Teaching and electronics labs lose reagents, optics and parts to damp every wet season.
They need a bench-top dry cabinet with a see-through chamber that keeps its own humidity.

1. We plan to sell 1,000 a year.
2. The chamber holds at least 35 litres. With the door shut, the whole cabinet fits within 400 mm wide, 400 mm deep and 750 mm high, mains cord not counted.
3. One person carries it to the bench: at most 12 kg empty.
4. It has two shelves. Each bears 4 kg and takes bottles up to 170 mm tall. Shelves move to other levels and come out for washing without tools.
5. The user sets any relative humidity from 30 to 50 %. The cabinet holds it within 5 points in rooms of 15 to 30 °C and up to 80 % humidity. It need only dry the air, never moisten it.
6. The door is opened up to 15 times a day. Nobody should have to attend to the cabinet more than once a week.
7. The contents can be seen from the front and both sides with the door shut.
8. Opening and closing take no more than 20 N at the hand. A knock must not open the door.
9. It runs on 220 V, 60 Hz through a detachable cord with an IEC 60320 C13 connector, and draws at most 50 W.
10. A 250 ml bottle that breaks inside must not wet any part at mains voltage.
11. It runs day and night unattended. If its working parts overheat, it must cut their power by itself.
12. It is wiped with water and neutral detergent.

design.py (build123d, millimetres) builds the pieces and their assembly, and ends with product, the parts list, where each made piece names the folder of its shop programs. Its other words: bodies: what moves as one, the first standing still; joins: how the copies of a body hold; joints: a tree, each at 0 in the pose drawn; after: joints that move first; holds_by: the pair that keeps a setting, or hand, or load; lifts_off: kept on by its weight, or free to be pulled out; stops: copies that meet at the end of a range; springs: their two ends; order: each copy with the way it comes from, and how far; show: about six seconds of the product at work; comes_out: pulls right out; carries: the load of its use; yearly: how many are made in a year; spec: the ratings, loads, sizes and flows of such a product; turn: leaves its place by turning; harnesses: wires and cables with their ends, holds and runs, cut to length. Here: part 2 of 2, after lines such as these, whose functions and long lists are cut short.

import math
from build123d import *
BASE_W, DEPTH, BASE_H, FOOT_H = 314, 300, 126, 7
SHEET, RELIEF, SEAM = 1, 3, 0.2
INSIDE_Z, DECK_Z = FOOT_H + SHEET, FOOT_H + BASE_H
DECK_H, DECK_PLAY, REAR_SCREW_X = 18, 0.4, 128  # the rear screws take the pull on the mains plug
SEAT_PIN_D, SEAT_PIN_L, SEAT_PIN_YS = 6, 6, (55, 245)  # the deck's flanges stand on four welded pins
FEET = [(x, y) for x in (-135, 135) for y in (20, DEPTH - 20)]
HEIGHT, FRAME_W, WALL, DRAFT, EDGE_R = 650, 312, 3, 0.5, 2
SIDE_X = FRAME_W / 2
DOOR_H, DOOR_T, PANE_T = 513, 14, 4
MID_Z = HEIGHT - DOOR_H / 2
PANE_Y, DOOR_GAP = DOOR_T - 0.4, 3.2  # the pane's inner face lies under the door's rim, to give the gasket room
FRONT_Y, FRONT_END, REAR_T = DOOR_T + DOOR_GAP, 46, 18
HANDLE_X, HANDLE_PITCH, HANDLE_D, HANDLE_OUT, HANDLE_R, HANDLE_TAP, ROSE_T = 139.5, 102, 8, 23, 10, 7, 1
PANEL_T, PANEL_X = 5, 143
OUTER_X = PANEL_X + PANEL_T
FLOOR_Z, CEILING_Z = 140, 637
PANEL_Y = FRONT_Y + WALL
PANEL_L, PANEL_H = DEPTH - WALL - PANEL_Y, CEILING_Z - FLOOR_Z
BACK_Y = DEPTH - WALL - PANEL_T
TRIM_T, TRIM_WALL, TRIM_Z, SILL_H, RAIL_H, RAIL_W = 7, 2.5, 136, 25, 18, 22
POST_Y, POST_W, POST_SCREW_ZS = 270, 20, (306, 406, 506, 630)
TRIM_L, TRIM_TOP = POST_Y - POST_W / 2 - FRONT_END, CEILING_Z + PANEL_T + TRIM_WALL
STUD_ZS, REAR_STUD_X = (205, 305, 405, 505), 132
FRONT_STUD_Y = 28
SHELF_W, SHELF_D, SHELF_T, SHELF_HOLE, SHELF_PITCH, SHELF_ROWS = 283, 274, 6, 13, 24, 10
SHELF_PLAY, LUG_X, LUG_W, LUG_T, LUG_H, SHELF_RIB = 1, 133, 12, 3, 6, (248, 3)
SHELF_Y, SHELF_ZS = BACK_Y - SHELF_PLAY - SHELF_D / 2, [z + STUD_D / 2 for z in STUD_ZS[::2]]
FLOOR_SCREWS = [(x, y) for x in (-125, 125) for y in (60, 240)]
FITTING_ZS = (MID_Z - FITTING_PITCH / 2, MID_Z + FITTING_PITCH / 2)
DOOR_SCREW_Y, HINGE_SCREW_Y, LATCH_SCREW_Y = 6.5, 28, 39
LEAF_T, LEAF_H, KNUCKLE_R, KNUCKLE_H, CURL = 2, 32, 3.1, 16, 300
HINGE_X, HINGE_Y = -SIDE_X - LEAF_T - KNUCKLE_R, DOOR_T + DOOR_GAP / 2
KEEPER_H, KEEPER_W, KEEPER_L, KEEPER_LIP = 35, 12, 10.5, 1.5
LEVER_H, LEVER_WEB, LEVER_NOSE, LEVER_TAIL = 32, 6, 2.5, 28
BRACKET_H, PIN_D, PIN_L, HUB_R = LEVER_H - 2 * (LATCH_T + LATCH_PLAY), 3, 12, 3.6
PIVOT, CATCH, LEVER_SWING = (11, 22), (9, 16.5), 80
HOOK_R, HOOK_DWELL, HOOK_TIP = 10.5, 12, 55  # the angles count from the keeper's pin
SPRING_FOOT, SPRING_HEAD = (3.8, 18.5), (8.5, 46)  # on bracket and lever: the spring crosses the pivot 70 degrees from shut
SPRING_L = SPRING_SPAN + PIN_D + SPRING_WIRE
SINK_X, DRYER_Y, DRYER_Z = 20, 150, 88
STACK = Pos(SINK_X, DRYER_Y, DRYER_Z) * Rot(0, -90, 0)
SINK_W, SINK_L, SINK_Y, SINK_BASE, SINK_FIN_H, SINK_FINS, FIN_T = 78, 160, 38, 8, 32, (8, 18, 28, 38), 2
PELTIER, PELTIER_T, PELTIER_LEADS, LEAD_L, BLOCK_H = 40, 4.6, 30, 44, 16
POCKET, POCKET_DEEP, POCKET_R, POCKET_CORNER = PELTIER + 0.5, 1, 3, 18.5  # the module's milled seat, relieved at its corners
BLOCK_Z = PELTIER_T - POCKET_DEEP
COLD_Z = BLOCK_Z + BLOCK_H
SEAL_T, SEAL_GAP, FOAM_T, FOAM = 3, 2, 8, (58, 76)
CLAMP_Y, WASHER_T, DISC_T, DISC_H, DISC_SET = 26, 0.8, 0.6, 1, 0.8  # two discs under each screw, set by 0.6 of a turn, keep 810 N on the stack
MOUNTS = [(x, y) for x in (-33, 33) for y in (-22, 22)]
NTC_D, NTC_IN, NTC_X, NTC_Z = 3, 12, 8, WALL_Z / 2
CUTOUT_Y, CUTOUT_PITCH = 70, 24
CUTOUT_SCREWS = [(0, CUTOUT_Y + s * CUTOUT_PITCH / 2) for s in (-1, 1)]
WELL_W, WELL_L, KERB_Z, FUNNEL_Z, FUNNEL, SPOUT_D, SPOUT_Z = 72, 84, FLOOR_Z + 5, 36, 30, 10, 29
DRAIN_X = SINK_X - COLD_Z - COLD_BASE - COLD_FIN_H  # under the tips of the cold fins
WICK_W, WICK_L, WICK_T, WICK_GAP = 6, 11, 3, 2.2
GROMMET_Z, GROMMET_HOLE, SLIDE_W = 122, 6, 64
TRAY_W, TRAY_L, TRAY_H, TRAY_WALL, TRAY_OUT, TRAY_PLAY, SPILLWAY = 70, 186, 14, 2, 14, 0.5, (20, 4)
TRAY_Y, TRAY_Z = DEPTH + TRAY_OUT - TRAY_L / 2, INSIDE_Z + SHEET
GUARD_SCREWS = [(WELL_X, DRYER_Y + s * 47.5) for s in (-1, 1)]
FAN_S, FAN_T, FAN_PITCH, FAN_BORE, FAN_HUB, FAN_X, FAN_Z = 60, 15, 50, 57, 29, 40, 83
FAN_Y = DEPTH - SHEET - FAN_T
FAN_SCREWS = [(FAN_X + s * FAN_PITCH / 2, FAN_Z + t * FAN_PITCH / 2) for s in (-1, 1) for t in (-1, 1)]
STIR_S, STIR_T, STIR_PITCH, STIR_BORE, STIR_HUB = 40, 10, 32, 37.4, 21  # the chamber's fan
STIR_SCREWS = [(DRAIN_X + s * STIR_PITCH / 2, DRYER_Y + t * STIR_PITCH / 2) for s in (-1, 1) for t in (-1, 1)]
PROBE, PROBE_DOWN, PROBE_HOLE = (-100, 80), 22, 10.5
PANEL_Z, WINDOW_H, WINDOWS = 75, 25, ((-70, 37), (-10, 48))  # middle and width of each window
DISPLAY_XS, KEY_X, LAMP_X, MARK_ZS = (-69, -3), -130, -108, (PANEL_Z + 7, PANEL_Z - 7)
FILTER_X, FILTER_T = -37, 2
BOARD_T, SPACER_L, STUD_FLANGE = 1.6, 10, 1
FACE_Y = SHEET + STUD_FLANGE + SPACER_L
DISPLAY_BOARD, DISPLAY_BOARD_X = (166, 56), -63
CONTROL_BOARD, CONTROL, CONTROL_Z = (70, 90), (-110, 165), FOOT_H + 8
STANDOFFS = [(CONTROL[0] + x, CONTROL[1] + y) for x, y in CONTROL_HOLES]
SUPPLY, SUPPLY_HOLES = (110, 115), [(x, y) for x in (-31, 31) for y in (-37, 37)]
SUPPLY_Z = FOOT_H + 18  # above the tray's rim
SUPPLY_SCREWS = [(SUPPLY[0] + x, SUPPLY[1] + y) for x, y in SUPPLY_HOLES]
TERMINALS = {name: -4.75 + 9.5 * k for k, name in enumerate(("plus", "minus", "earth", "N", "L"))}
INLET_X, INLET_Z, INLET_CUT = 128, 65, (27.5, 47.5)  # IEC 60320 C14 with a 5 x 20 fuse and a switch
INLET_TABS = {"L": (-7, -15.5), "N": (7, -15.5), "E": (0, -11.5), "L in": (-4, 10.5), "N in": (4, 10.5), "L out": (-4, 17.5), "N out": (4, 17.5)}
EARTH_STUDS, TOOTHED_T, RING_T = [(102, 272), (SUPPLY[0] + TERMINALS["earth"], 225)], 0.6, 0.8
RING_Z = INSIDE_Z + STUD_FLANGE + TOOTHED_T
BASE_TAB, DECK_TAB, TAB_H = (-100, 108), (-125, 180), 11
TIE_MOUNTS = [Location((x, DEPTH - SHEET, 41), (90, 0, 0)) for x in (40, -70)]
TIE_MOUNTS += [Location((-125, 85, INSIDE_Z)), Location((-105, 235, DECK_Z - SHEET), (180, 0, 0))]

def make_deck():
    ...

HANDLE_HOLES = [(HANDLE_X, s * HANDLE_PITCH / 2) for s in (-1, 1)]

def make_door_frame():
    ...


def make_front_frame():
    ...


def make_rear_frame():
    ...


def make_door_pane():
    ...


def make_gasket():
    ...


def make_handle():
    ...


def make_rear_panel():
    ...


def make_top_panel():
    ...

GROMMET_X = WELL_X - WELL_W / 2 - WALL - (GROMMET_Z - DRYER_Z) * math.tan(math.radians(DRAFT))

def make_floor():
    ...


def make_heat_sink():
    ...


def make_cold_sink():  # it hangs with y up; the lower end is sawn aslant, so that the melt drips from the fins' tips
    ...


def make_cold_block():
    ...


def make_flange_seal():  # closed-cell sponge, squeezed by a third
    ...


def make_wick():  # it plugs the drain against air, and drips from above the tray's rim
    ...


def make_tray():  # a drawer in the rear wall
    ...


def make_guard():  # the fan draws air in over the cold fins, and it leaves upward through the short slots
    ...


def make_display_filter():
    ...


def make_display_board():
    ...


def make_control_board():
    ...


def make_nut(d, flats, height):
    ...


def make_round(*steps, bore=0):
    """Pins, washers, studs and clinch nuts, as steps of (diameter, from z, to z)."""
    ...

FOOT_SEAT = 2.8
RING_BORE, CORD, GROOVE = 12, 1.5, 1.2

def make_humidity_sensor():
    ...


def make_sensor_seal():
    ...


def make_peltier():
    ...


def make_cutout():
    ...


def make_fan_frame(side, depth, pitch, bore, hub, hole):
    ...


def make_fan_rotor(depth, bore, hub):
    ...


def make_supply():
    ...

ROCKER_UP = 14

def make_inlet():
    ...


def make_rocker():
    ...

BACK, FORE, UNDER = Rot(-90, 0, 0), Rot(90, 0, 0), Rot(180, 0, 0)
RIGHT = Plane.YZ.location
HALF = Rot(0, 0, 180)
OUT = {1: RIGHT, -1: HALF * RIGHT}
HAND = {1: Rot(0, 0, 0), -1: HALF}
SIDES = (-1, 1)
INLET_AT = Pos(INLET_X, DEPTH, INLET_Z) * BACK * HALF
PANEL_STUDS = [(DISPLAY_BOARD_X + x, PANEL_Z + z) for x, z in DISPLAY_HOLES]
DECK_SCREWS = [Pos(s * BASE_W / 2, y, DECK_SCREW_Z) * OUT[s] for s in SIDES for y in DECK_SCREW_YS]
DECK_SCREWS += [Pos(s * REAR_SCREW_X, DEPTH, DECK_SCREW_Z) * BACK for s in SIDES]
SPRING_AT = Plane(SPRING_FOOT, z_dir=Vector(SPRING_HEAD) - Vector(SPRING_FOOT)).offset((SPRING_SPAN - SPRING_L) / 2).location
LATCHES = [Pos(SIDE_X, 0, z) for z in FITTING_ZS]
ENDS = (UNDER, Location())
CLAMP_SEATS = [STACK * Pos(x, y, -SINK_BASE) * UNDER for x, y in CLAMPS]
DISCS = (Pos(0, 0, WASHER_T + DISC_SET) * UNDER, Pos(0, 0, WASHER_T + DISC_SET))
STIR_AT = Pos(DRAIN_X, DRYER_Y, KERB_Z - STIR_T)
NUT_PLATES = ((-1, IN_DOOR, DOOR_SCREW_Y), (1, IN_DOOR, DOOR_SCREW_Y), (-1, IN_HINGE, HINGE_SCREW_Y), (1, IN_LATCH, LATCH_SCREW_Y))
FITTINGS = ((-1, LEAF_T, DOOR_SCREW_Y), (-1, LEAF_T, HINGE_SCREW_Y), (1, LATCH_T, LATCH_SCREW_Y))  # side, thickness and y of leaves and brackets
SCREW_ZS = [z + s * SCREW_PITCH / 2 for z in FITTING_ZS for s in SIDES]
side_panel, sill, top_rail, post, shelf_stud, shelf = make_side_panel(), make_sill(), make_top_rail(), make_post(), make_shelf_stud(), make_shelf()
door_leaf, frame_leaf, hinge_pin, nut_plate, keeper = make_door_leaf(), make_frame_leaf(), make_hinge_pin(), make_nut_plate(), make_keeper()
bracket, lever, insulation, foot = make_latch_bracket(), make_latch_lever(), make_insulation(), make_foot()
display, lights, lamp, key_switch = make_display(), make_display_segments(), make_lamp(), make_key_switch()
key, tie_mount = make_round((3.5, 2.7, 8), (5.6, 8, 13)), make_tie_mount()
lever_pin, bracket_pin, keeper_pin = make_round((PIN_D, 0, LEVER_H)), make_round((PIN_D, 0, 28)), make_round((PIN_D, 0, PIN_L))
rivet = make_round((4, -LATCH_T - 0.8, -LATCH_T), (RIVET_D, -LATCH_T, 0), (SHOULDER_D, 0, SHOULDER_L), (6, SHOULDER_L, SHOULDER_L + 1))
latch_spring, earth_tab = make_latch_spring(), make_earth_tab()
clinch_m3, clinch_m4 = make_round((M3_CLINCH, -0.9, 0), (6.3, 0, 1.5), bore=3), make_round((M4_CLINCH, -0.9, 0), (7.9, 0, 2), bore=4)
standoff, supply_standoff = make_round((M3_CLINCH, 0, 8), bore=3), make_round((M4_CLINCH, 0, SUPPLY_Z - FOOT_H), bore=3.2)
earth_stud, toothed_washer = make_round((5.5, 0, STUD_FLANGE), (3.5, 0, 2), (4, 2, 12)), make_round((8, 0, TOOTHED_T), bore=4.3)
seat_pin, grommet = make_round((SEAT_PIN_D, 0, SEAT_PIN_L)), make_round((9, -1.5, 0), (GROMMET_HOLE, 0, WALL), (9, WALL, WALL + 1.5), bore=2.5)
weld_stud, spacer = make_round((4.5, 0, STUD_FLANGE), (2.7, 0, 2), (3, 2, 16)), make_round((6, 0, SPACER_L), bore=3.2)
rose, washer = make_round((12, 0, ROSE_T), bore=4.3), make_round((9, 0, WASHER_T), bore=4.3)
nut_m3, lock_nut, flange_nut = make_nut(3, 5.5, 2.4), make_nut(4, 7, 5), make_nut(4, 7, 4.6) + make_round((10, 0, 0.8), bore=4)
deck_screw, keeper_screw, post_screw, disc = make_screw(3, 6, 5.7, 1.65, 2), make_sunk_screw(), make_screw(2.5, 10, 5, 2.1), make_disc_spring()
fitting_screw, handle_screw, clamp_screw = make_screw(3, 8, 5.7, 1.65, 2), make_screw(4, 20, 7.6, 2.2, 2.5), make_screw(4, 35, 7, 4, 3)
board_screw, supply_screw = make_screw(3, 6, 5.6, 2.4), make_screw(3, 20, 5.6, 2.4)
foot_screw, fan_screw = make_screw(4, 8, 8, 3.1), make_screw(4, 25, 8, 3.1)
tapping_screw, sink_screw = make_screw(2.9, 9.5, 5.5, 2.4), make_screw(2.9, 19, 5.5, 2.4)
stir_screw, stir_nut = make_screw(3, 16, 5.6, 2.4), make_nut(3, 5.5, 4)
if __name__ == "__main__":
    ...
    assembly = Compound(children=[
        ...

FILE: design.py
        *[Pos(s * (BASE_W / 2 - SHEET), y, DECK_Z - DECK_H - SEAT_PIN_D / 2) * OUT[-s] * seat_pin for s in SIDES for y in SEAT_PIN_YS],  # Seat pin
        *[Pos(x, y, INSIDE_Z) * clinch_m4 for x, y in FEET],  # Foot nut
        *[Pos(x, y, FOOT_H) * foot for x, y in FEET],  # Foot
        *[Pos(x, y, FOOT_H - FOOT_SEAT) * UNDER * foot_screw for x, y in FEET],  # Foot screw
        Location() * make_deck(),  # Deck-1
        *[place * Pos(0, 0, -2 * SHEET - DECK_PLAY) * UNDER * clinch_m3 for place in DECK_SCREWS],  # Deck nut
        *[place * deck_screw for place in DECK_SCREWS],  # Deck screw
        Location() * make_floor(),  # Floor-1
        *[Pos(x, y, DECK_Z - SHEET) * UNDER * tapping_screw for x, y in FLOOR_SCREWS],  # Floor screw
        *[Pos(x, PANEL_Y, FLOOR_Z) * RIGHT * side_panel for x in (-OUTER_X, PANEL_X)],  # Side panel
        Pos(0, BACK_Y + PANEL_T, FLOOR_Z + PANEL_H / 2) * FORE * make_rear_panel(),  # Rear panel-1
        Pos(0, PANEL_Y + PANEL_L / 2, CEILING_Z) * make_top_panel(),  # Top panel-1
        Pos(0, FRONT_Y, MID_Z) * BACK * make_front_frame(),  # Front frame-1
        Pos(0, DEPTH, MID_Z) * HALF * BACK * make_rear_frame(),  # Rear frame-1
        *[Pos(s * OUTER_X, FRONT_END + TRIM_L / 2, TRIM_Z) * HAND[s] * sill for s in SIDES],  # Sill
        *[Pos(s * OUTER_X, FRONT_END + TRIM_L / 2, TRIM_TOP) * HAND[s] * top_rail for s in SIDES],  # Top rail
        *[Pos(s * OUTER_X, POST_Y, TRIM_Z) * HAND[s] * post for s in SIDES],  # Post
        *[Pos(s * PANEL_X, POST_Y, z) * OUT[-s] * post_screw for s in SIDES for z in POST_SCREW_ZS],  # Post screw
        *[Pos(s * PANEL_X, FRONT_STUD_Y, z) * OUT[-s] * shelf_stud for s in SIDES for z in STUD_ZS],  # Shelf stud
        *[Pos(s * REAR_STUD_X, BACK_Y, z) * FORE * shelf_stud for s in SIDES for z in STUD_ZS],  # Shelf stud
        *[Pos(0, SHELF_Y, z) * shelf for z in SHELF_ZS],  # Shelf
        Pos(0, 0, MID_Z) * BACK * make_door_frame(),  # Door frame-1
        Pos(0, PANE_Y - PANE_T, MID_Z) * BACK * make_door_pane(),  # Door pane-1
        Pos(0, PANE_Y, MID_Z) * BACK * make_gasket(),  # Gasket-1
        Pos(HANDLE_X, -ROSE_T, MID_Z) * FORE * make_handle(),  # Handle-1
        *[Pos(x, 0, MID_Z + z) * FORE * rose for x, z in HANDLE_HOLES],  # Handle washer
        *[Pos(x, PANE_Y, MID_Z + z) * BACK * washer for x, z in HANDLE_HOLES],  # Sealing washer
        *[Pos(x, PANE_Y + WASHER_T, MID_Z + z) * BACK * handle_screw for x, z in HANDLE_HOLES],  # Handle screw
        *[Pos(HINGE_X, HINGE_Y, z) * door_leaf for z in FITTING_ZS],  # Door leaf
        *[Pos(HINGE_X, HINGE_Y, z) * UNDER * frame_leaf for z in FITTING_ZS],  # Frame leaf
        *[Pos(HINGE_X, HINGE_Y, z + LEAF_H / 2) * hinge_pin for z in FITTING_ZS],  # Hinge pin
        *[place * keeper for place in LATCHES],  # Keeper
        *[place * Pos(CATCH) * way * Pos(0, 0, KEEPER_H / 2 - PIN_L) * keeper_pin for place in LATCHES for way in ENDS],  # Keeper pin
        *[place * bracket for place in LATCHES],  # Latch bracket
        *[place * Pos(PIVOT) * lever for place in LATCHES],  # Latch lever
        *[place * Pos(PIVOT) * way * Pos(0, 0, BRACKET_H / 2) * rivet for place in LATCHES for way in ENDS],  # Latch rivet
        *[place * Pos(*SPRING_FOOT, -14) * bracket_pin for place in LATCHES],  # Bracket pin
        *[place * Pos(*SPRING_HEAD, -LEVER_H / 2) * lever_pin for place in LATCHES],  # Lever pin
        *[place * SPRING_AT * latch_spring for place in LATCHES],  # Latch spring
        *[Pos(s * x, y, z) * OUT[-s] * nut_plate for s, x, y in NUT_PLATES for z in FITTING_ZS],  # Nut plate
        *[Pos(s * (SIDE_X + t), y, z) * OUT[s] * fitting_screw for s, t, y in FITTINGS for z in SCREW_ZS],  # Fitting screw
        *[Pos(SIDE_X + KEEPER_W, DOOR_SCREW_Y, z) * RIGHT * keeper_screw for z in SCREW_ZS],  # Keeper screw
        STACK * make_heat_sink(),  # Heat sink-1
        *[STACK * Pos(x, y, -SINK_BASE) * UNDER * sink_screw for x, y in MOUNTS],  # Sink screw
        STACK * Pos(0, 0, -POCKET_DEEP) * make_peltier(),  # Peltier module-1
        STACK * Pos(0, 0, BLOCK_Z) * make_cold_block(),  # Cold block-1
        STACK * Pos(NTC_X, -LEAD_L, NTC_Z) * BACK * make_round((NTC_D, 0, NTC_IN - PELTIER / 2 + LEAD_L)),  # Thermistor-1
        *[STACK * Pos(0, 0, z) * insulation for z in (0, NTC_Z)],  # Insulation
        STACK * Pos(0, 0, COLD_Z - SEAL_GAP) * make_flange_seal(),  # Flange seal-1
        STACK * Pos(0, 0, COLD_Z) * Rot(0, 0, -90) * make_cold_sink(),  # Cold sink-1
        *[place * washer for place in CLAMP_SEATS],  # Steel washer
        *[place * way * disc for way in DISCS for place in CLAMP_SEATS],  # Disc spring
        *[place * Pos(0, 0, WASHER_T + 2 * DISC_SET) * clamp_screw for place in CLAMP_SEATS],  # Clamp screw
        STACK * Pos(0, CUTOUT_Y) * make_cutout(),  # Thermal cut-out-1
        *[STACK * Pos(x, y, 0.7) * board_screw for x, y in CUTOUT_SCREWS],  # Cut-out screw
        Pos(DRAIN_X, DRYER_Y + WICK_T / 2, FUNNEL_Z + 1 - WICK_L / 2) * FORE * make_wick(),  # Wick-1
        Pos(0, 0, KERB_Z) * make_guard(),  # Guard-1
        *[Pos(x, y, KERB_Z + SHEET) * tapping_screw for x, y in GUARD_SCREWS],  # Guard screw
        STIR_AT * make_fan_frame(STIR_S, STIR_T, STIR_PITCH, STIR_BORE, STIR_HUB, 3.5),  # Chamber fan-1
        STIR_AT * make_fan_rotor(STIR_T, STIR_BORE, STIR_HUB),  # Chamber fan rotor-1
        *[Pos(x, y, KERB_Z + SHEET) * stir_screw for x, y in STIR_SCREWS],  # Chamber fan screw
        *[Pos(x, y, KERB_Z - STIR_T) * UNDER * stir_nut for x, y in STIR_SCREWS],  # Chamber fan nut
        Pos(GROMMET_X, DRYER_Y, GROMMET_Z) * RIGHT * grommet,  # Grommet-1
        Pos(*PROBE, FLOOR_Z - WALL) * make_humidity_sensor(),  # Humidity sensor-1
        Pos(*PROBE, FLOOR_Z - WALL - GROOVE / 2) * make_sensor_seal(),  # Sensor seal-1
        Pos(*PROBE, FLOOR_Z) * make_nut(10, 16, 5),  # Sensor nut-1
        *[place * tie_mount for place in TIE_MOUNTS],  # Tie mount
        Pos(DRAIN_X, TRAY_Y, TRAY_Z) * make_tray(),  # Tray-1
        Pos(FAN_X, FAN_Y, FAN_Z) * BACK * make_fan_frame(FAN_S, FAN_T, FAN_PITCH, FAN_BORE, FAN_HUB, 4.3),  # Fan-1
        Pos(FAN_X, FAN_Y, FAN_Z) * BACK * make_fan_rotor(FAN_T, FAN_BORE, FAN_HUB),  # Fan rotor-1
        *[Pos(x, DEPTH, z) * BACK * fan_screw for x, z in FAN_SCREWS],  # Fan screw
        *[Pos(x, FAN_Y, z) * FORE * lock_nut for x, z in FAN_SCREWS],  # Fan nut
        *[Pos(x, y, FOOT_H) * supply_standoff for x, y in SUPPLY_SCREWS],  # Supply standoff
        Pos(*SUPPLY, SUPPLY_Z) * make_supply(),  # Power supply-1
        *[Pos(x, y, FOOT_H) * UNDER * supply_screw for x, y in SUPPLY_SCREWS],  # Supply screw
        INLET_AT * make_inlet(),  # Mains inlet-1
        INLET_AT * Pos(0, ROCKER_UP, 2) * make_rocker(),  # Mains rocker-1
        *[Pos(x, y, INSIDE_Z) * earth_stud for x, y in EARTH_STUDS],  # Earth stud
        *[Pos(x, y, INSIDE_Z + STUD_FLANGE) * toothed_washer for x, y in EARTH_STUDS],  # Earth washer
        *[Pos(x, y, RING_Z + RING_T) * flange_nut for x, y in EARTH_STUDS],  # Earth nut
        Pos(*BASE_TAB, INSIDE_Z) * earth_tab,  # Earth tab-1
        Pos(*DECK_TAB, DECK_Z - SHEET) * UNDER * earth_tab,  # Earth tab-2
        *[Pos(x, y, FOOT_H) * standoff for x, y in STANDOFFS],  # Standoff
        Pos(*CONTROL, CONTROL_Z) * make_control_board(),  # Control board-1
        *[Pos(x, y, CONTROL_Z + BOARD_T) * board_screw for x, y in STANDOFFS],  # Board screw
        Pos(FILTER_X, SHEET, PANEL_Z) * BACK * make_display_filter(),  # Display filter-1
        *[Pos(x, SHEET, z) * BACK * weld_stud for x, z in PANEL_STUDS],  # Weld stud
        *[Pos(x, SHEET + STUD_FLANGE, z) * BACK * spacer for x, z in PANEL_STUDS],  # Spacer
        Pos(DISPLAY_BOARD_X, FACE_Y + BOARD_T, PANEL_Z) * FORE * make_display_board(),  # Display board-1
        *[Pos(x, FACE_Y + BOARD_T, z) * BACK * nut_m3 for x, z in PANEL_STUDS],  # Board nut
        *[Pos(x, FACE_Y, PANEL_Z) * FORE * display for x in DISPLAY_XS],  # Display
        *[Pos(x, FACE_Y, PANEL_Z) * FORE * lights for x in DISPLAY_XS],  # LED digits
        Pos(LAMP_X, FACE_Y - 4, MARK_ZS[0]) * FORE * lamp,  # Power lamp-1
        Pos(LAMP_X, FACE_Y - 4, MARK_ZS[1]) * FORE * lamp,  # Drying lamp-1
        *[Pos(KEY_X, FACE_Y, z) * FORE * key_switch for z in MARK_ZS],  # Key switch
        *[Pos(KEY_X, FACE_Y, z) * FORE * key for z in MARK_ZS],  # Key
    ])


def copies(name, last, first=1):
    return [f"{name}-{k}" for k in range(first, last + 1)]


def both(name, k):
    return copies(name, 2 * k, 2 * k - 1)


def put(names, way, travel=30):
    return {"put": [names] if isinstance(names, str) else names, "from": way, "travel": travel}


PX, NX, PY, NY, PZ, NZ = [1, 0, 0], [-1, 0, 0], [0, 1, 0], [0, -1, 0], [0, 0, 1], [0, 0, -1]
WHITE, PAINT, STAINLESS, ALUMINIUM = "#e4e3ea plastic", "#eeeef2 paint", "stainless steel 304", "aluminium 6063-T6"
MADE = [
    (("Base shell", "Tray guide", "Deck"), "steel DC01", PAINT),
    (("Door frame", "Front frame", "Rear frame", "Sill", "Top rail", "Post"), "ABS", WHITE),
    (("Floor", "Tray"), "ABS V0", WHITE),
    (("Side panel", "Rear panel", "Top panel", "Door pane", "Shelf"), "acrylic", "clear"),
    (("Shelf stud",), "acrylic", "light grey plastic"),
    (("Display filter",), "acrylic", "#1a0606 clear"),
    (("Handle",), STAINLESS, "polished stainless steel"),
    (("Door leaf", "Frame leaf", "Latch bracket", "Latch lever", "Nut plate", "Guard"), STAINLESS, "stainless steel"),
    (("Latch spring",), "spring steel", "zinc steel"),
    (("Heat sink", "Cold sink", "Cold block", "Keeper"), ALUMINIUM, "aluminium"),
    (("Gasket", "Flange seal", "Insulation"), "foam", "grey foam"),
    (("Wick",), "felt", "white felt"),
    (("Control board",), "FR4", "green plastic"),
    (("Display board",), "FR4", "black plastic"),
]
STANDARD = {
    "Foot nut": "CLINCH M4", "Foot screw": "ISO7045 M4x8", "Deck nut": "CLINCH M3", "Floor screw": "TAPPING 2.9x9.5",
    "Sink screw": "TAPPING 2.9x19", "Cut-out screw": "ISO7045 M3x6", "Fan screw": "ISO7045 M4x25",
    "Fan nut": "ISO10511 M4", "Supply screw": "ISO7045 M3x20", "Sealing washer": "NYLON M4",
    "Standoff": "STANDOFF M3x8", "Board screw": "ISO7045 M3x6", "Board nut": "ISO4032 M3", "Sensor nut": "ISO4035 M10x1",
    "Sensor seal": f"ORING {RING_BORE}x{CORD}",
}
STANDARD_STAINLESS = {
    "Deck screw": "ISO7380 M3x6", "Post screw": "ISO7045 M2.5x10", "Handle screw": "ISO7380 M4x20", "Fitting screw": "ISO7380 M3x8",
    "Hinge pin": f"RIVET 6x{LEAF_H}",  # drawn as set: its second head is spun over in the hinge, so that the shank still turns
    "Lever pin": f"ISO2338 3x{LEVER_H}", "Bracket pin": "ISO2338 3x28", "Keeper pin": f"ISO2338 3x{PIN_L}", "Keeper screw": "ISO10642 M3x20",
    "Steel washer": "ISO7089 M4", "Chamber fan screw": "ISO7045 M3x16", "Chamber fan nut": "ISO10511 M3",
    "Clamp screw": "ISO4762 M4x35", "Guard screw": "TAPPING 2.9x9.5", "Handle washer": "large washer ISO7093 M4, 12 x 1, stainless",
}
FAN = "axial fan 60 x 60 x 15, 12 V 1.6 W, 28 m3/h"
CHAMBER_FAN = "axial fan 40 x 40 x 10, 12 V 1 W, 11 m3/h"
INLET = "mains entry module: IEC C14 inlet, fuse 5 x 20 T1A, two-pole rocker switch 5 N, 250 V 10 A, snap-in for a 1.2 panel"
DIGITS = "two-digit seven-segment LED display 14.2 mm, red, 25 x 19 x 8"
KEY = "tactile switch 6 x 6 x 13 with round cap, 2.6 N"
UNITS = {  # name as sold, material, finish, grams
    "Foot": ("rubber foot 22 x 7 with steel washer, screw hole M4, 10 kg", "rubber", "black rubber", 3),
    "Peltier module": ("Peltier module 40 x 40 x 4.6, 127 couples, 12 V 28 W, sealed, with leads", "alumina", "white plastic", 25),
    "Thermistor": ("NTC thermistor probe 10 k, 3 mm, with leads", STAINLESS, "stainless steel", 2),
    "Thermal cut-out": ("thermal cut-out, snap-disc thermostat with bracket, opens at 70 C, 10 A", "phenolic", "black plastic", 6),
    "Tie mount": ("self-adhesive cable tie mount 19 x 19", "PA6", "white plastic", 1),
    "Humidity sensor": ("capacitive humidity and temperature sensor probe, M10 x 1 panel thread, I2C, 5 V, with leads", "PC", "white plastic", 6),
    "Fan": (FAN, "PBT-GF30", "black plastic", 24), "Fan rotor": (FAN, "PBT-GF30", "dark grey plastic", 17),
    "Chamber fan": (CHAMBER_FAN, "PBT-GF30", "black plastic", 10), "Chamber fan rotor": (CHAMBER_FAN, "PBT-GF30", "dark grey plastic", 7),
    "Grommet": ("rubber sealing grommet for a 6 mm hole, bore 2.5, 3 mm panel", "rubber", "black rubber", 0.3),
    "Supply standoff": ("self-clinching standoff 3.2 clear x 18, steel", "mild steel S235", "zinc steel", 2),
    "Latch rivet": ("shoulder rivet, shoulder 3.5 x 2.1, shank 2.5, flat head, stainless", STAINLESS, "stainless steel", 0.5),
    "Earth stud": ("weld stud M4 x 12, ISO 13918 PT, steel 4.8, copper plated", "mild steel S235", "copper plated steel", 1.2),
    "Earth washer": ("toothed lock washer DIN 6798 A M4, zinc plated", "spring steel", "zinc steel", 0.2),
    "Earth tab": ("stud-welded earth tab 6.3 x 0.8, steel, copper plated", "mild steel S235", "copper plated steel", 0.8),
    "Seat pin": ("weld pin 6 x 6, plain stud, steel 4.8, copper plated", "mild steel S235", "copper plated steel", 1.3),
    "Power supply": ("enclosed power supply 12 V 50 W, 4.2 A, 99 x 82 x 30, covered terminals", "aluminium", "aluminium", 230),
    "Mains inlet": (INLET, "PA6", "black plastic", 27), "Mains rocker": (INLET, "PC", "red plastic", 1.5),
    "Weld stud": ("weld stud M3 x 16, ISO 13918 PT, steel 4.8, copper plated", "mild steel S235", "copper plated steel", 1),
    "Earth nut": ("serrated flange nut M4, class 8, zinc plated", "mild steel S235", "zinc steel", 1.5),
    "Disc spring": ("disc spring 12 x 4.2 x 0.6, 405 N at half its travel, stainless", "stainless spring steel 301", "stainless steel", 0.5),
    "Spacer": ("round spacer M3 x 10, bore 3.2, outside 6, nylon", "PA6", "black plastic", 0.2),
    # Each display is one sealed unit, drawn as its mask and its lit bars
    "Display": (DIGITS, "PC", "black plastic", 3), "LED digits": (DIGITS, "epoxy", "#ff2010 plastic", 1.5),
    "Key switch": (KEY, "PA6", "black plastic", 0.3), "Key": (KEY, "acetal (POM)", "#e8703a plastic", 0.2),
}
pieces = {name: {"folder": name.lower().replace(" ", "_"), "material": material, "finish": finish} for names, material, finish in MADE for name in names}
pieces |= {name: {"bought": size} for name, size in STANDARD.items()}
pieces |= {name: {"bought": size, "material": STAINLESS, "finish": "stainless steel"} for name, size in STANDARD_STAINLESS.items()}
pieces |= {name: dict(zip(("bought", "material", "finish", "grams"), unit)) for name, unit in UNITS.items()}
pieces |= {"Power lamp": {"bought": "LED 5", "finish": "#4cc040 plastic"}, "Drying lamp": {"bought": "LED 5", "finish": "#e8703a plastic"}}
PITCH = {2.5: 0.45, 3: 0.5, 4: 0.7, 10: 1}


def thread(d, x, y, start, end, male=False):
    return {"male": male, "d": d, "pitch": PITCH[d], "from": [x, y, start], "to": [x, y, end]}


pieces["Weld stud"]["threads"] = [thread(3, 0, 0, 2, 16, male=True)]
pieces["Humidity sensor"]["threads"] = [thread(10, 0, 0, 0, 11, male=True)]
pieces["Power supply"]["threads"] = [thread(3, x, y, 0, 2) for x, y in SUPPLY_HOLES]
pieces["Earth nut"]["threads"] = [thread(4, 0, 0, 0, 4.6)]
pieces["Earth stud"]["threads"] = [thread(4, 0, 0, 2, 12, male=True)]
pieces["Disc spring"]["flexible"] = pieces["Grommet"]["flexible"] = True
pieces["Latch rivet"]["set"] = True

DOOR_SWING, DOOR_OPEN, SHELF_TILT, SHELF_OUT, KEY_TRAVEL, ROCKER_SWING = 195, 110, 2, 300, 0.25, 18
PAIR = (1, 2)
UNLATCHED = {f"lever {k}": LEVER_SWING for k in PAIR}


def end(on, by, at, out, **more):
    return {"on": f"{on}-1", "by": by, "at": list(at), "out": out, **more}


def plug(ref, board="Control board-1"):
    return {"board": board, "ref": ref}


def tab(name):
    return end("Mains inlet", "spade 4.8", (INLET_AT * Pos(*INLET_TABS[name], -32)).position, NY)


def terminal(name):
    return end("Power supply", "fork", (SUPPLY[0] + TERMINALS[name], SUPPLY[1] + 41, SUPPLY_Z + 17), PY, row=PZ)


def ring(n):
    return {"on": f"Earth stud-{n}", "by": "ring M4", "at": [*EARTH_STUDS[n - 1], RING_Z], "out": NY, "row": PZ}


def tie(n, along, off=7):
    return {"tie": f"Tie mount-{n}", "at": list((TIE_MOUNTS[n - 1] * Pos(0, 0, off)).position), "along": along}


def on_stack(x, y, z):
    return (STACK * Pos(x, y, z)).position


MAINS, EARTH, SERVICE_LOOP, STIR_PLUG = "0.75 mm2", "0.75 mm2 green-yellow", 370, [-88, 185, 120]
PANEL_WIRES = {"+5V": "red", "GND": "black", "KEY1": "white", "KEY2": "grey", "DATA": "yellow", "LATCH": "orange", "CLK": "violet"}
PROBE_WIRES = {"+5V": "red", "GND": "black", "SCL": "white", "SDA": "yellow"}
harnesses = [
    {"name": "Live link", "after": "Mains inlet-1", "ends": {"fuse": tab("L"), "switch": tab("L in")},
     "runs": [["fuse", 45, "switch"]], "wires": [["L", "fuse.1", "switch.1", f"{MAINS} brown", 0.4]]},
    {"name": "Neutral link", "after": "Mains inlet-1", "ends": {"inlet": tab("N"), "switch": tab("N in")},
     "runs": [["inlet", 45, "switch"]], "wires": [["N", "inlet.1", "switch.1", f"{MAINS} blue", 0.4]]},
    {"name": "Switched mains", "after": "Supply screw-1", "ends": {"live": tab("L out"), "neutral": tab("N out"), "L": terminal("L"), "N": terminal("N")},
     "holds": {"top": {"at": [INLET_X, 238, 78], "along": [0, -1, -0.5]}, "foot": {"at": [138, 186, 47], "along": [0, -1, -0.5]}},
     "runs": [["live", 20, "top"], ["neutral", 20, "top"], {"via": ["top", 64, "foot"], "cover": "sleeve"}, ["foot", 22, "L"], ["foot", 22, "N"]],
     "wires": [["L", "live.1", "L.1", f"{MAINS} brown", 0.4], ["N", "neutral.1", "N.1", f"{MAINS} blue", 0.4]]},
    {"name": "Protective earth", "after": "Mains inlet-1", "ends": {"inlet": tab("E"), "stud": ring(1)},
     "runs": [["inlet", 85, "stud"]], "wires": [["PE", "inlet.1", "stud.1", EARTH]]},
    {"name": "Bonding", "after": "Supply screw-1", "ends": {"stud": ring(2), "supply": terminal("earth")},
     "runs": [["stud", 64, "supply"]], "wires": [["PE", "stud.1", "supply.1", EARTH]]},
    {"name": "12 V", "after": "Board screw-1",
     "ends": {"plus": terminal("plus"), "minus": terminal("minus"), "board": plug("J1"), "fan plug": plug("J3"),
              "fan": end("Fan", "lead", (FAN_X - FAN_S / 2, FAN_Y + 2, FAN_Z), NX, row=PZ)},
     "holds": {"fork": {"at": [105, 190, 42], "along": [-0.5, 1, 0]}, "right": tie(1, NX), "left": tie(2, NX)},
     "runs": [["plus", 25, "fork"], ["minus", 27, "fork"], {"via": ["fork", 135, "right", 111, "left", 130, "board"], "cover": "twisted"},
              ["fan", 100, "left", 115, "fan plug"]],
     "wires": [["+12V", "plus.1", "board.1", "AWG20 red", 2.6], ["GND", "minus.1", "board.2", "AWG20 black", 2.6],
               ["FANS", "fan plug.1", "fan.1", "AWG26 red", 0.14], ["FAN-", "fan plug.2", "fan.2", "AWG26 black", 0.14]]},
    {"name": "Front panel", "after": "Board screw-1", "ends": {"board": plug("J6"), "panel": plug("J1", "Display board-1")},
     "holds": {"tie": tie(3, NY)}, "runs": [["board", 60, "tie", 85, "panel"]],
     "wires": [[net, f"board.{n}", f"panel.{n}", f"AWG26 {colour}", 0.05] for n, (net, colour) in enumerate(PANEL_WIRES.items(), 1)]},
    {"name": "Chamber fan", "after": "Guard screw-1",  # silicone seals the leads in their grommet
     "ends": {"fan": end("Chamber fan", "lead", (DRAIN_X - STIR_S / 2, DRYER_Y, KERB_Z - STIR_T + 1), NX, row=PY),
              "plug": {"by": "JST SM 2", "at": STIR_PLUG, "out": NY, "row": PX, "mates": "Chamber.fan", "fitted_in_place": True}},
     "holds": {"grommet": {"by": "Grommet-1", "at": [GROMMET_X + WALL / 2, DRYER_Y, GROMMET_Z], "along": NX}},
     "runs": [["fan", 60, "grommet", 35, "plug"]],
     "wires": [["FANS", "plug.1", "fan.1", "AWG26 red", 0.08], ["STIR-", "plug.2", "fan.2", "AWG26 black", 0.08]]},
    # Its loop lets the chamber stand on blocks beside the base while it is plugged in
    {"name": "Chamber", "after": "Floor screw-1",
     "ends": {"dryer plug": plug("J2"), "ntc plug": plug("J4"), "probe plug": plug("J5"), "fan plug": plug("J8"),
              "module": end("Peltier module", "lead", on_stack(0, -LEAD_L, BLOCK_Z - PELTIER_T / 2), NY, row=PZ, pitch=PELTIER_LEADS),
              "cut-out": end("Thermal cut-out", "spade 6.3", on_stack(0, CUTOUT_Y, 20), NX, row=PY, pitch=12),
              "ntc": end("Thermistor", "lead", on_stack(NTC_X, -LEAD_L, NTC_Z), NY, row=PZ),
              "probe": end("Humidity sensor", "lead", (*PROBE, FLOOR_Z - WALL - PROBE_DOWN), NZ, row=PX),
              "fan": {"by": "JST SM 2", "at": STIR_PLUG, "out": PY, "row": PX, "mates": "Chamber fan.plug"},
              "base": end("Earth tab", "spade 6.3", (*BASE_TAB, INSIDE_Z + TAB_H), PZ),
              "deck": end("Earth tab", "spade 6.3", (*DECK_TAB, DECK_Z - SHEET - TAB_H), NZ) | {"on": "Earth tab-2"}},
     "holds": {"front": {"at": [-88, 120, 100], "along": PY}, "tie": tie(4, PY, 9), "drop": {"at": [-105, 150, 75], "along": NZ}},
     "runs": [["module", 140, [-35, 80, 92], "front"], ["ntc", 125, [-35, 88, 98], "front"], ["probe", 55, "front", 125, "tie"],
              ["fan", 45, "tie"], ["cut-out", 120, "tie"], ["deck", 75, "tie"],
              {"via": ["tie", SERVICE_LOOP, [-122, 275, 105], [-143, 235, 75], [-143, 120, 75], [-125, 95, 90], [-110, 125, 102], "drop"], "cover": "sleeve"},
              ["drop", 65, "dryer plug"], ["drop", 60, "ntc plug"], ["drop", 60, "probe plug"], ["drop", 60, "fan plug"], ["drop", 70, "base"]],
     "wires": [["FUSED", "dryer plug.1", "cut-out.1", "AWG20 orange", 2.3], ["TEC+", "dryer plug.2", "cut-out.2", "AWG20 orange", 2.3],
               ["TEC+", "dryer plug.3", "module.1", "AWG20 red", 2.3], ["TEC-", "dryer plug.4", "module.2", "AWG20 black", 2.3],
               ["NTC", "ntc plug.1", "ntc.1", "AWG26 white"], ["GND", "ntc plug.2", "ntc.2", "AWG26 black"],
               ["FANS", "fan plug.1", "fan.1", "AWG26 red", 0.08], ["STIR-", "fan plug.3", "fan.2", "AWG26 black", 0.08],
               *[[net, f"probe plug.{n}", f"probe.{n}", f"AWG26 {colour}", 0.002] for n, (net, colour) in enumerate(PROBE_WIRES.items(), 1)],
               ["PE", "base.1", "deck.1", EARTH]]},
]

LATCH_GRIP = {"joint": "lever 2", "grip": "Latch lever-2", "at": [SIDE_X + PIVOT[0] + LEVER_WEB, PIVOT[1] + LEVER_TAIL - 2, FITTING_ZS[1]],
              "by": ["Latch spring-2", ["Latch lever-2", "Keeper pin-3"], ["Latch lever-2", "Keeper pin-4"], ["Gasket-1", "Front frame-1"]]}
DOOR_GRIP = {"joint": "door", "grip": "Handle-1", "at": [HANDLE_X, -ROSE_T - HANDLE_OUT, MID_Z],
             "by": [["Gasket-1", "Front frame-1"], *[[f"Door leaf-{k}", f"Frame leaf-{k}"] for k in PAIR]]}
SHELF_GRIP = {"grip": "Shelf-2", "at": [0, SHELF_Y - SHELF_D / 2 + 10, SHELF_ZS[1] + SHELF_T / 2],
              "by": [["Shelf-2", stud] for stud in copies("Shelf stud", 16)[2::4]] + ["its weight in the hand"]}
acts = [{"hold": "Base shell-1", "source": "worked"} | act for act in (
    {"act": "switch on", "joint": "power", "from": 0, "to": ROCKER_SWING, "grip": "Mains rocker-1", "at": [INLET_X - 7, DEPTH + 6, INLET_Z + ROCKER_UP],
     "by": ["Mains inlet-1"], "curve": [[0, 0], [8, 5], [10, 0], [ROCKER_SWING, 2]]},
    {"act": "key press", "joint": "key 1", "from": 0, "to": KEY_TRAVEL, "grip": "Key-1", "at": [KEY_X, -1, MARK_ZS[0]],
     "by": ["Key switch-1"], "curve": [[0, 0], [0.15, 2.6], [0.2, 1.4], [KEY_TRAVEL, 2.6]]},
    {"act": "lid latch open", **LATCH_GRIP, "from": 0, "to": LEVER_SWING, "curve": [[0, 11], [HOOK_DWELL, 12], [40, 7], [55, 4.5], [75, 0], [LEVER_SWING, -1]]},
    {"act": "swing the unlatched door open", **DOOR_GRIP, "from": 0, "to": DOOR_OPEN, "curve": [[0, -35], [0.3, -15], [0.5, -4], [2, -1], [8, 0], [DOOR_OPEN, 0.3]]},
    {"act": "raise a shelf's lugs over the studs", **SHELF_GRIP, "joint": "shelf 2.turn", "from": 0, "to": SHELF_TILT, "curve": [[0, 2.4], [SHELF_TILT, 2.4]]},
    {"act": "carry a shelf out", **SHELF_GRIP, "joint": "shelf 2.slide", "from": 0, "to": SHELF_OUT, "curve": [[0, 1.4], [SHELF_OUT, 1.4]]},
    {"act": "lay a shelf on its studs", **SHELF_GRIP, "joint": "shelf 2.slide", "from": SHELF_OUT, "to": 0, "curve": [[SHELF_OUT, 1.1], [0, 1.1]]},
    {"act": "swing the door to", **DOOR_GRIP, "from": DOOR_OPEN, "to": 0.3, "curve": [[DOOR_OPEN, 0.3], [12, 0.3], [2, 1.5], [0.5, 4], [0.3, 15]]},
    {"act": "lid latch close", **LATCH_GRIP, "from": LEVER_SWING, "to": 0, "hold": "Handle-1",
     "curve": [[LEVER_SWING, 4], [63, 0], [42, -1], [HOOK_DWELL, -5], [0, -5]]},
    {"act": "draw the drip tray out", "joint": "tray", "from": 0, "to": TRAY_L, "grip": "Tray-1", "at": [DRAIN_X, DEPTH + TRAY_OUT / 2, TRAY_Z + TRAY_H / 2],
     "by": [["Tray-1", "Tray guide-1"]], "curve": [[0, 0.2], [TRAY_L, 0.2]]},
)]
LEVERS_ASIDE = {"aside": {f"{name}-{k}": [0, 30, 0] for name in ("Latch lever", "Lever pin") for k in PAIR}}

product = {
    "name": "Automatic humidity-controlled desiccator cabinet",
    "yearly": 1000,
    "pieces": pieces,
    "bodies": {
        "cabinet": ["Base shell-1"],
        "door": ["Door frame-1", "Door pane-1", "Gasket-1", "Handle-1", *copies("Handle washer", 2), *copies("Handle screw", 2),
                 *copies("Sealing washer", 2), *copies("Door leaf", 2), *copies("Keeper", 2), *copies("Keeper pin", 4), *copies("Nut plate", 4),
                 *copies("Fitting screw", 4), *copies("Keeper screw", 4)],
        **{f"lever {k}": [f"Latch lever-{k}", f"Lever pin-{k}"] for k in PAIR},
        **{f"shelf {k}": [f"Shelf-{k}"] for k in PAIR},
        **{f"key {k}": [f"Key-{k}"] for k in PAIR},
        "rocker": ["Mains rocker-1"],
        "rotor": ["Fan rotor-1"],
        "chamber rotor": ["Chamber fan rotor-1"],
        "tray": ["Tray-1"],
    },
    "joins": [
        *[[part, "Base shell-1", "press"] for part in copies("Foot nut", 4) + copies("Standoff", 4) + copies("Supply standoff", 4)],
        *[[nut, "Deck-1", "press"] for nut in copies("Deck nut", 6)],
        # Studs, pins and tabs are welded to the bare sheet by capacitor discharge, and masked; the guide is spot-welded
        *[[part, "Base shell-1", "weld"] for part in copies("Weld stud", 4) + copies("Earth stud", 2) + copies("Seat pin", 4) + ["Earth tab-1", "Tray guide-1"]],
        ["Earth tab-2", "Deck-1", "weld"],
        ["Display filter-1", "Base shell-1", "glue"], ["Mains inlet-1", "Base shell-1", "snap"],
        *[[part, "Display board-1", "solder"] for part in copies("LED digits", 2) + copies("Key switch", 2) + ["Power lamp-1", "Drying lamp-1"]],
        # Acrylic and ABS are solvent-cemented
        *[[f"Side panel-{k}", part, "glue"] for k in PAIR
          for part in ("Floor-1", "Rear panel-1", "Top panel-1", "Front frame-1", "Rear frame-1", f"Sill-{k}", f"Top rail-{k}", f"Post-{k}")],
        *[[a, b, "glue"] for a in ("Floor-1", "Top panel-1") for b in ("Rear panel-1", "Front frame-1", "Rear frame-1")],
        ["Rear panel-1", "Rear frame-1", "glue"], *[[rail, "Top panel-1", "glue"] for rail in copies("Top rail", 2)],
        *[[stud, ("Side panel-1", "Side panel-2", "Rear panel-1", "Rear panel-1")[k // 4], "glue"] for k, stud in enumerate(copies("Shelf stud", 16))],
        ["Door pane-1", "Door frame-1", "glue"],  # on the lip and on every rib
        *[[nut, "Door frame-1" if k < 4 else "Front frame-1", "glue"] for k, nut in enumerate(copies("Nut plate", 8))],  # a dab in each pocket
        # Gasket and tie mounts are self-adhesive
        ["Gasket-1", "Door pane-1", "glue"], *[[mount, "Base shell-1", "glue"] for mount in copies("Tie mount", 3)], ["Tie mount-4", "Deck-1", "glue"],
        ["Thermistor-1", "Cold block-1", "glue"],  # epoxy
        ["Wick-1", "Floor-1", "press"],  # the felt is only squeezed in its drain
        ["Grommet-1", "Floor-1", "snap"],
        # The pins' holes are drawn at 3 and reamed to 2.98
        *[[f"{pin}-{k}", f"{part}-{k}", "press"] for pin, part in (("Lever pin", "Latch lever"), ("Bracket pin", "Latch bracket")) for k in PAIR],
        *[[pin, f"Keeper-{k}", "press"] for k in PAIR for pin in both("Keeper pin", k)],
        *[[rivet, f"Latch bracket-{k}", "stake"] for k in PAIR for rivet in both("Latch rivet", k)],
    ],
    "springs": [{"copy": f"Latch spring-{k}", "from": ["cabinet", list((place * SPRING_AT).position)],
                 "to": [f"lever {k}", list((place * SPRING_AT * Pos(0, 0, SPRING_L)).position)]} for k, place in zip(PAIR, LATCHES)],

    "joints": [
        # The door swings freely, and the gasket springs it ajar: one hand holds it shut while the other turns the first lever
        {"name": "door", "type": "hinge", "on": "cabinet", "moves": "door", "at": [HINGE_X, HINGE_Y, MID_Z], "axis": NZ,
         "range": [0, DOOR_SWING], "after": UNLATCHED, "holds_by": "hand"},
        *[{"name": f"lever {k}", "type": "hinge", "on": "cabinet", "moves": f"lever {k}", "at": [SIDE_X + PIVOT[0], PIVOT[1], z], "axis": NZ,
           "range": [0, LEVER_SWING], "holds_by": [f"Latch lever-{k}", f"Keeper pin-{2 * k}"]} for k, z in zip(PAIR, FITTING_ZS)],
        # A shelf has no runners: its front is raised until the lugs clear the studs, and the hands carry it out
        *[{"name": f"shelf {k}", "type": "turn-slide", "on": "cabinet", "moves": f"shelf {k}", "at": [0, SHELF_Y + SHELF_D / 2, z],
           "axis": list(Vector(NY).rotate(Axis.X, -SHELF_TILT)), "about": NX, "range": {"slide": [0, SHELF_OUT], "turn": [0, SHELF_TILT]},
           "after": UNLATCHED | {"door": DOOR_OPEN, f"shelf {k}.turn": SHELF_TILT}, "comes_out": True, "lifts_off": True} for k, z in zip(PAIR, SHELF_ZS)],
        {"name": "tray", "type": "slide", "on": "cabinet", "moves": "tray", "at": [DRAIN_X, TRAY_Y, TRAY_Z], "axis": PY, "range": [0, TRAY_L], "comes_out": True},
        *[{"name": f"key {k}", "type": "slide", "on": "cabinet", "moves": f"key {k}", "at": [KEY_X, 0, z], "axis": PY, "range": [0, KEY_TRAVEL]}
          for k, z in zip(PAIR, MARK_ZS)],
        {"name": "power", "type": "hinge", "on": "cabinet", "moves": "rocker", "at": [INLET_X, DEPTH + 2, INLET_Z + ROCKER_UP], "axis": PZ, "range": [0, ROCKER_SWING]},
        {"name": "fan", "type": "hinge", "on": "cabinet", "moves": "rotor", "at": [FAN_X, FAN_Y, FAN_Z], "axis": PY},
        {"name": "chamber fan", "type": "hinge", "on": "cabinet", "moves": "chamber rotor", "at": list(STIR_AT.position), "axis": PZ},
    ],
    "stops": [{"joint": f"lever {k}", "at": at, "between": [f"Latch lever-{k}", f"Latch bracket-{k}"]} for k in PAIR for at in (0, LEVER_SWING)]
    + [{"joint": "tray", "at": 0, "between": ["Tray-1", "Base shell-1"]}, {"joint": "door", "at": 0, "between": ["Gasket-1", "Front frame-1"]},
       {"joint": "door", "at": DOOR_SWING, "between": ["Fitting screw-1", "Fitting screw-5"]}],  # no stay: here the hinges bear 20 N at the handle
    "order": [
        {"put": ["Base shell-1"]}, put(copies("Foot nut", 4), PZ, 130), put(copies("Standoff", 4) + copies("Supply standoff", 4), NZ),
        put("Tray guide-1", PZ, 130), put(copies("Weld stud", 4), PY), put(copies("Earth stud", 2) + ["Earth tab-1"], PZ, 130),
        put(both("Seat pin", 1), PX), put(both("Seat pin", 2), NX), put(copies("Foot", 4), NZ), put(copies("Foot screw", 4), NZ),
        put(copies("Tie mount", 2), NY), put(["Tie mount-3", *copies("Earth washer", 2)], PZ, 130), put("Display filter-1", PY), put(copies("Spacer", 4), PY),
        {"group": "panel", "steps": [
            {"put": ["Display board-1"]}, *[put([f"Display-{k}", f"LED digits-{k}"], NY) for k in PAIR],
            *[put([f"Key switch-{k}", f"Key-{k}"], NY) for k in PAIR], put(["Power lamp-1", "Drying lamp-1"], NY)]},
        {"put": ["@panel"], "path": [[0, 30, 0], [0, 0, 100]]}, put(copies("Board nut", 4), PY),
        put(["Fan-1", "Fan rotor-1"], PZ, 120), put(copies("Fan screw", 4), PY), put(copies("Fan nut", 4), NY),
        put(["Mains inlet-1", "Mains rocker-1"], PY, 40),
        put("Power supply-1", PZ, 130), put(copies("Supply screw", 4), NZ), put(copies("Earth nut", 2), PZ, 130),
        put("Control board-1", PZ, 130), put(copies("Board screw", 4), PZ, 130),
        {"group": "hot side", "steps": [  # thermal paste lies on the faces of module, block and cut-out, and is not drawn
            {"put": ["Heat sink-1"]}, put("Thermal cut-out-1", NX), put(copies("Cut-out screw", 2), NX), put("Peltier module-1", NX),
            put("Insulation-1", NX), put("Cold block-1", NX), put("Thermistor-1", NY), put("Insulation-2", NX)]},
        {"group": "guard", "steps": [{"put": ["Guard-1"]}, put(["Chamber fan-1", "Chamber fan rotor-1"], NZ),
                                     put(copies("Chamber fan screw", 4), PZ), put(copies("Chamber fan nut", 4), NZ)]},
        {"group": "chamber", "steps": [
            # The dryer is clamped and tried on the bare floor, heat sink down; thread sealant locks the clamp screws
            {"put": ["Floor-1"]}, put("@hot side", PX, 150), put(copies("Sink screw", 4), PX, 60),
            *[{"put": [name], "path": [[-20, 0, 0], [0, 0, 100]]} for name in ("Flange seal-1", "Cold sink-1")],
            *[put(names, PX, 80) for names in (copies("Steel washer", 2), both("Disc spring", 1), both("Disc spring", 2), copies("Clamp screw", 2))],
            put("Wick-1", NZ), put("Grommet-1", NX), put("@guard", PZ), put(copies("Guard screw", 2), PZ),
            put("Sensor seal-1", NZ), put("Humidity sensor-1", NZ, 50), put("Sensor nut-1", PZ),
            put(copies("Side panel", 2), PZ), put("Rear panel-1", PY),
            put(copies("Shelf stud", 4), PX), put(copies("Shelf stud", 8, 5), NX), put(copies("Shelf stud", 16, 9), NY),
            put("Post-1", NX), put("Post-2", PX), put(copies("Post screw", 4), PX), put(copies("Post screw", 8, 5), NX),
            put("Top panel-1", PZ), put("Front frame-1", NY, 40), put("Rear frame-1", PY),
            put(["Sill-1", "Top rail-1"], NX), put(["Sill-2", "Top rail-2"], PX),
            {"group": "deck", "steps": [{"put": ["Deck-1"]}, put("Earth tab-2", NZ), put(copies("Deck nut", 2), PX), put(copies("Deck nut", 4, 3), NX),
                                        put(copies("Deck nut", 6, 5), NY), put("Tie mount-4", NZ)]},
            put("@deck", NZ, 120), put(copies("Floor screw", 4), NZ)]},
        put("@chamber", PZ, 130), put(copies("Deck screw", 2), NX), put(copies("Deck screw", 4, 3), PX), put(copies("Deck screw", 6, 5), PY),
        put("Tray-1", PY, TRAY_L), {"put": copies("Shelf", 2), "path": [[0, 0, LUG_H + 2], [0, -SHELF_OUT, 0]]},
        *[{"group": f"keeper {k}", "steps": [{"put": [f"Keeper-{k}"]}, *map(put, both("Keeper pin", k), (NZ, PZ))]} for k in PAIR],
        # The pins are pressed through the slack spring's hooks; a jig then draws the lever onto its pivot for riveting
        *[{"group": f"latch {k}", "steps": [{"put": [f"Latch bracket-{k}"]}, put(f"Latch spring-{k}", PX), put(f"Bracket pin-{k}", PZ, 40),
                                            put(f"Latch lever-{k}", PX), put(f"Lever pin-{k}", PZ, 40), *map(put, both("Latch rivet", k), (NZ, PZ))]} for k in PAIR],
        *[{"group": f"hinge {k}", "steps": [{"put": [f"Frame leaf-{k}"]}, put(f"Door leaf-{k}", NY), put(f"Hinge pin-{k}", PZ, 45)]} for k in PAIR],
        {"group": "door", "steps": [
            {"put": ["Door frame-1"]}, put(copies("Nut plate", 4), PY), put("@hinge 1", NX), put("@hinge 2", NX), put(copies("Fitting screw", 4), NX),
            put("@keeper 1", PX), put("@keeper 2", PX), put(copies("Keeper screw", 4), PX),
            put("Door pane-1", PY), put(copies("Handle washer", 2), NY), put("Handle-1", NY), put(copies("Sealing washer", 2), PY),
            put(copies("Handle screw", 2), PY), put("Gasket-1", PY)]},
        *[{"put": copies("Nut plate", n + 1, n), "path": [[0, 30, 0], [30 * s, 0, 0]]} for n, s in ((5, -1), (7, 1))],
        put("@latch 1", PX), put("@latch 2", PX), put(copies("Fitting screw", 12, 9), PX) | LEVERS_ASIDE, put("@door", NY, 40) | LEVERS_ASIDE,
        put(copies("Fitting screw", 8, 5), NX),
    ],
    "show": [
        {"move": {"power": ROCKER_SWING}, "seconds": 0.3}, {"light": True, "seconds": 0.5},
        {"move": {"key 1": KEY_TRAVEL, "fan": 360, "chamber fan": 360}, "seconds": 0.3}, {"move": {"key 1": 0, "fan": 720, "chamber fan": 720}, "seconds": 0.3},
        {"move": UNLATCHED, "seconds": 1},
        {"move": {"door": DOOR_OPEN}, "seconds": 1.2},
        {"move": {"door": 0}, "seconds": 1.2},
        {"move": dict.fromkeys(UNLATCHED, 0), "seconds": 1},
    ],
    "harnesses": harnesses,
    "carries": [{"on": [shelf], "newtons": 50} for shelf in copies("Shelf", 2)],
    "spec": {
        "size": [340, 342, HEIGHT], "grams": 10000, "volts": 220, "watts": 39, "range_c": [5, 35],  # of the room; the cold sink reaches about -9 C
        "wetted": ["Floor-1", "Cold sink-1", "Flange seal-1", "Clamp screw-1", "Wick-1", "Tray-1"],
        "meets": ["water"],
        "acts": acts,
    },
}
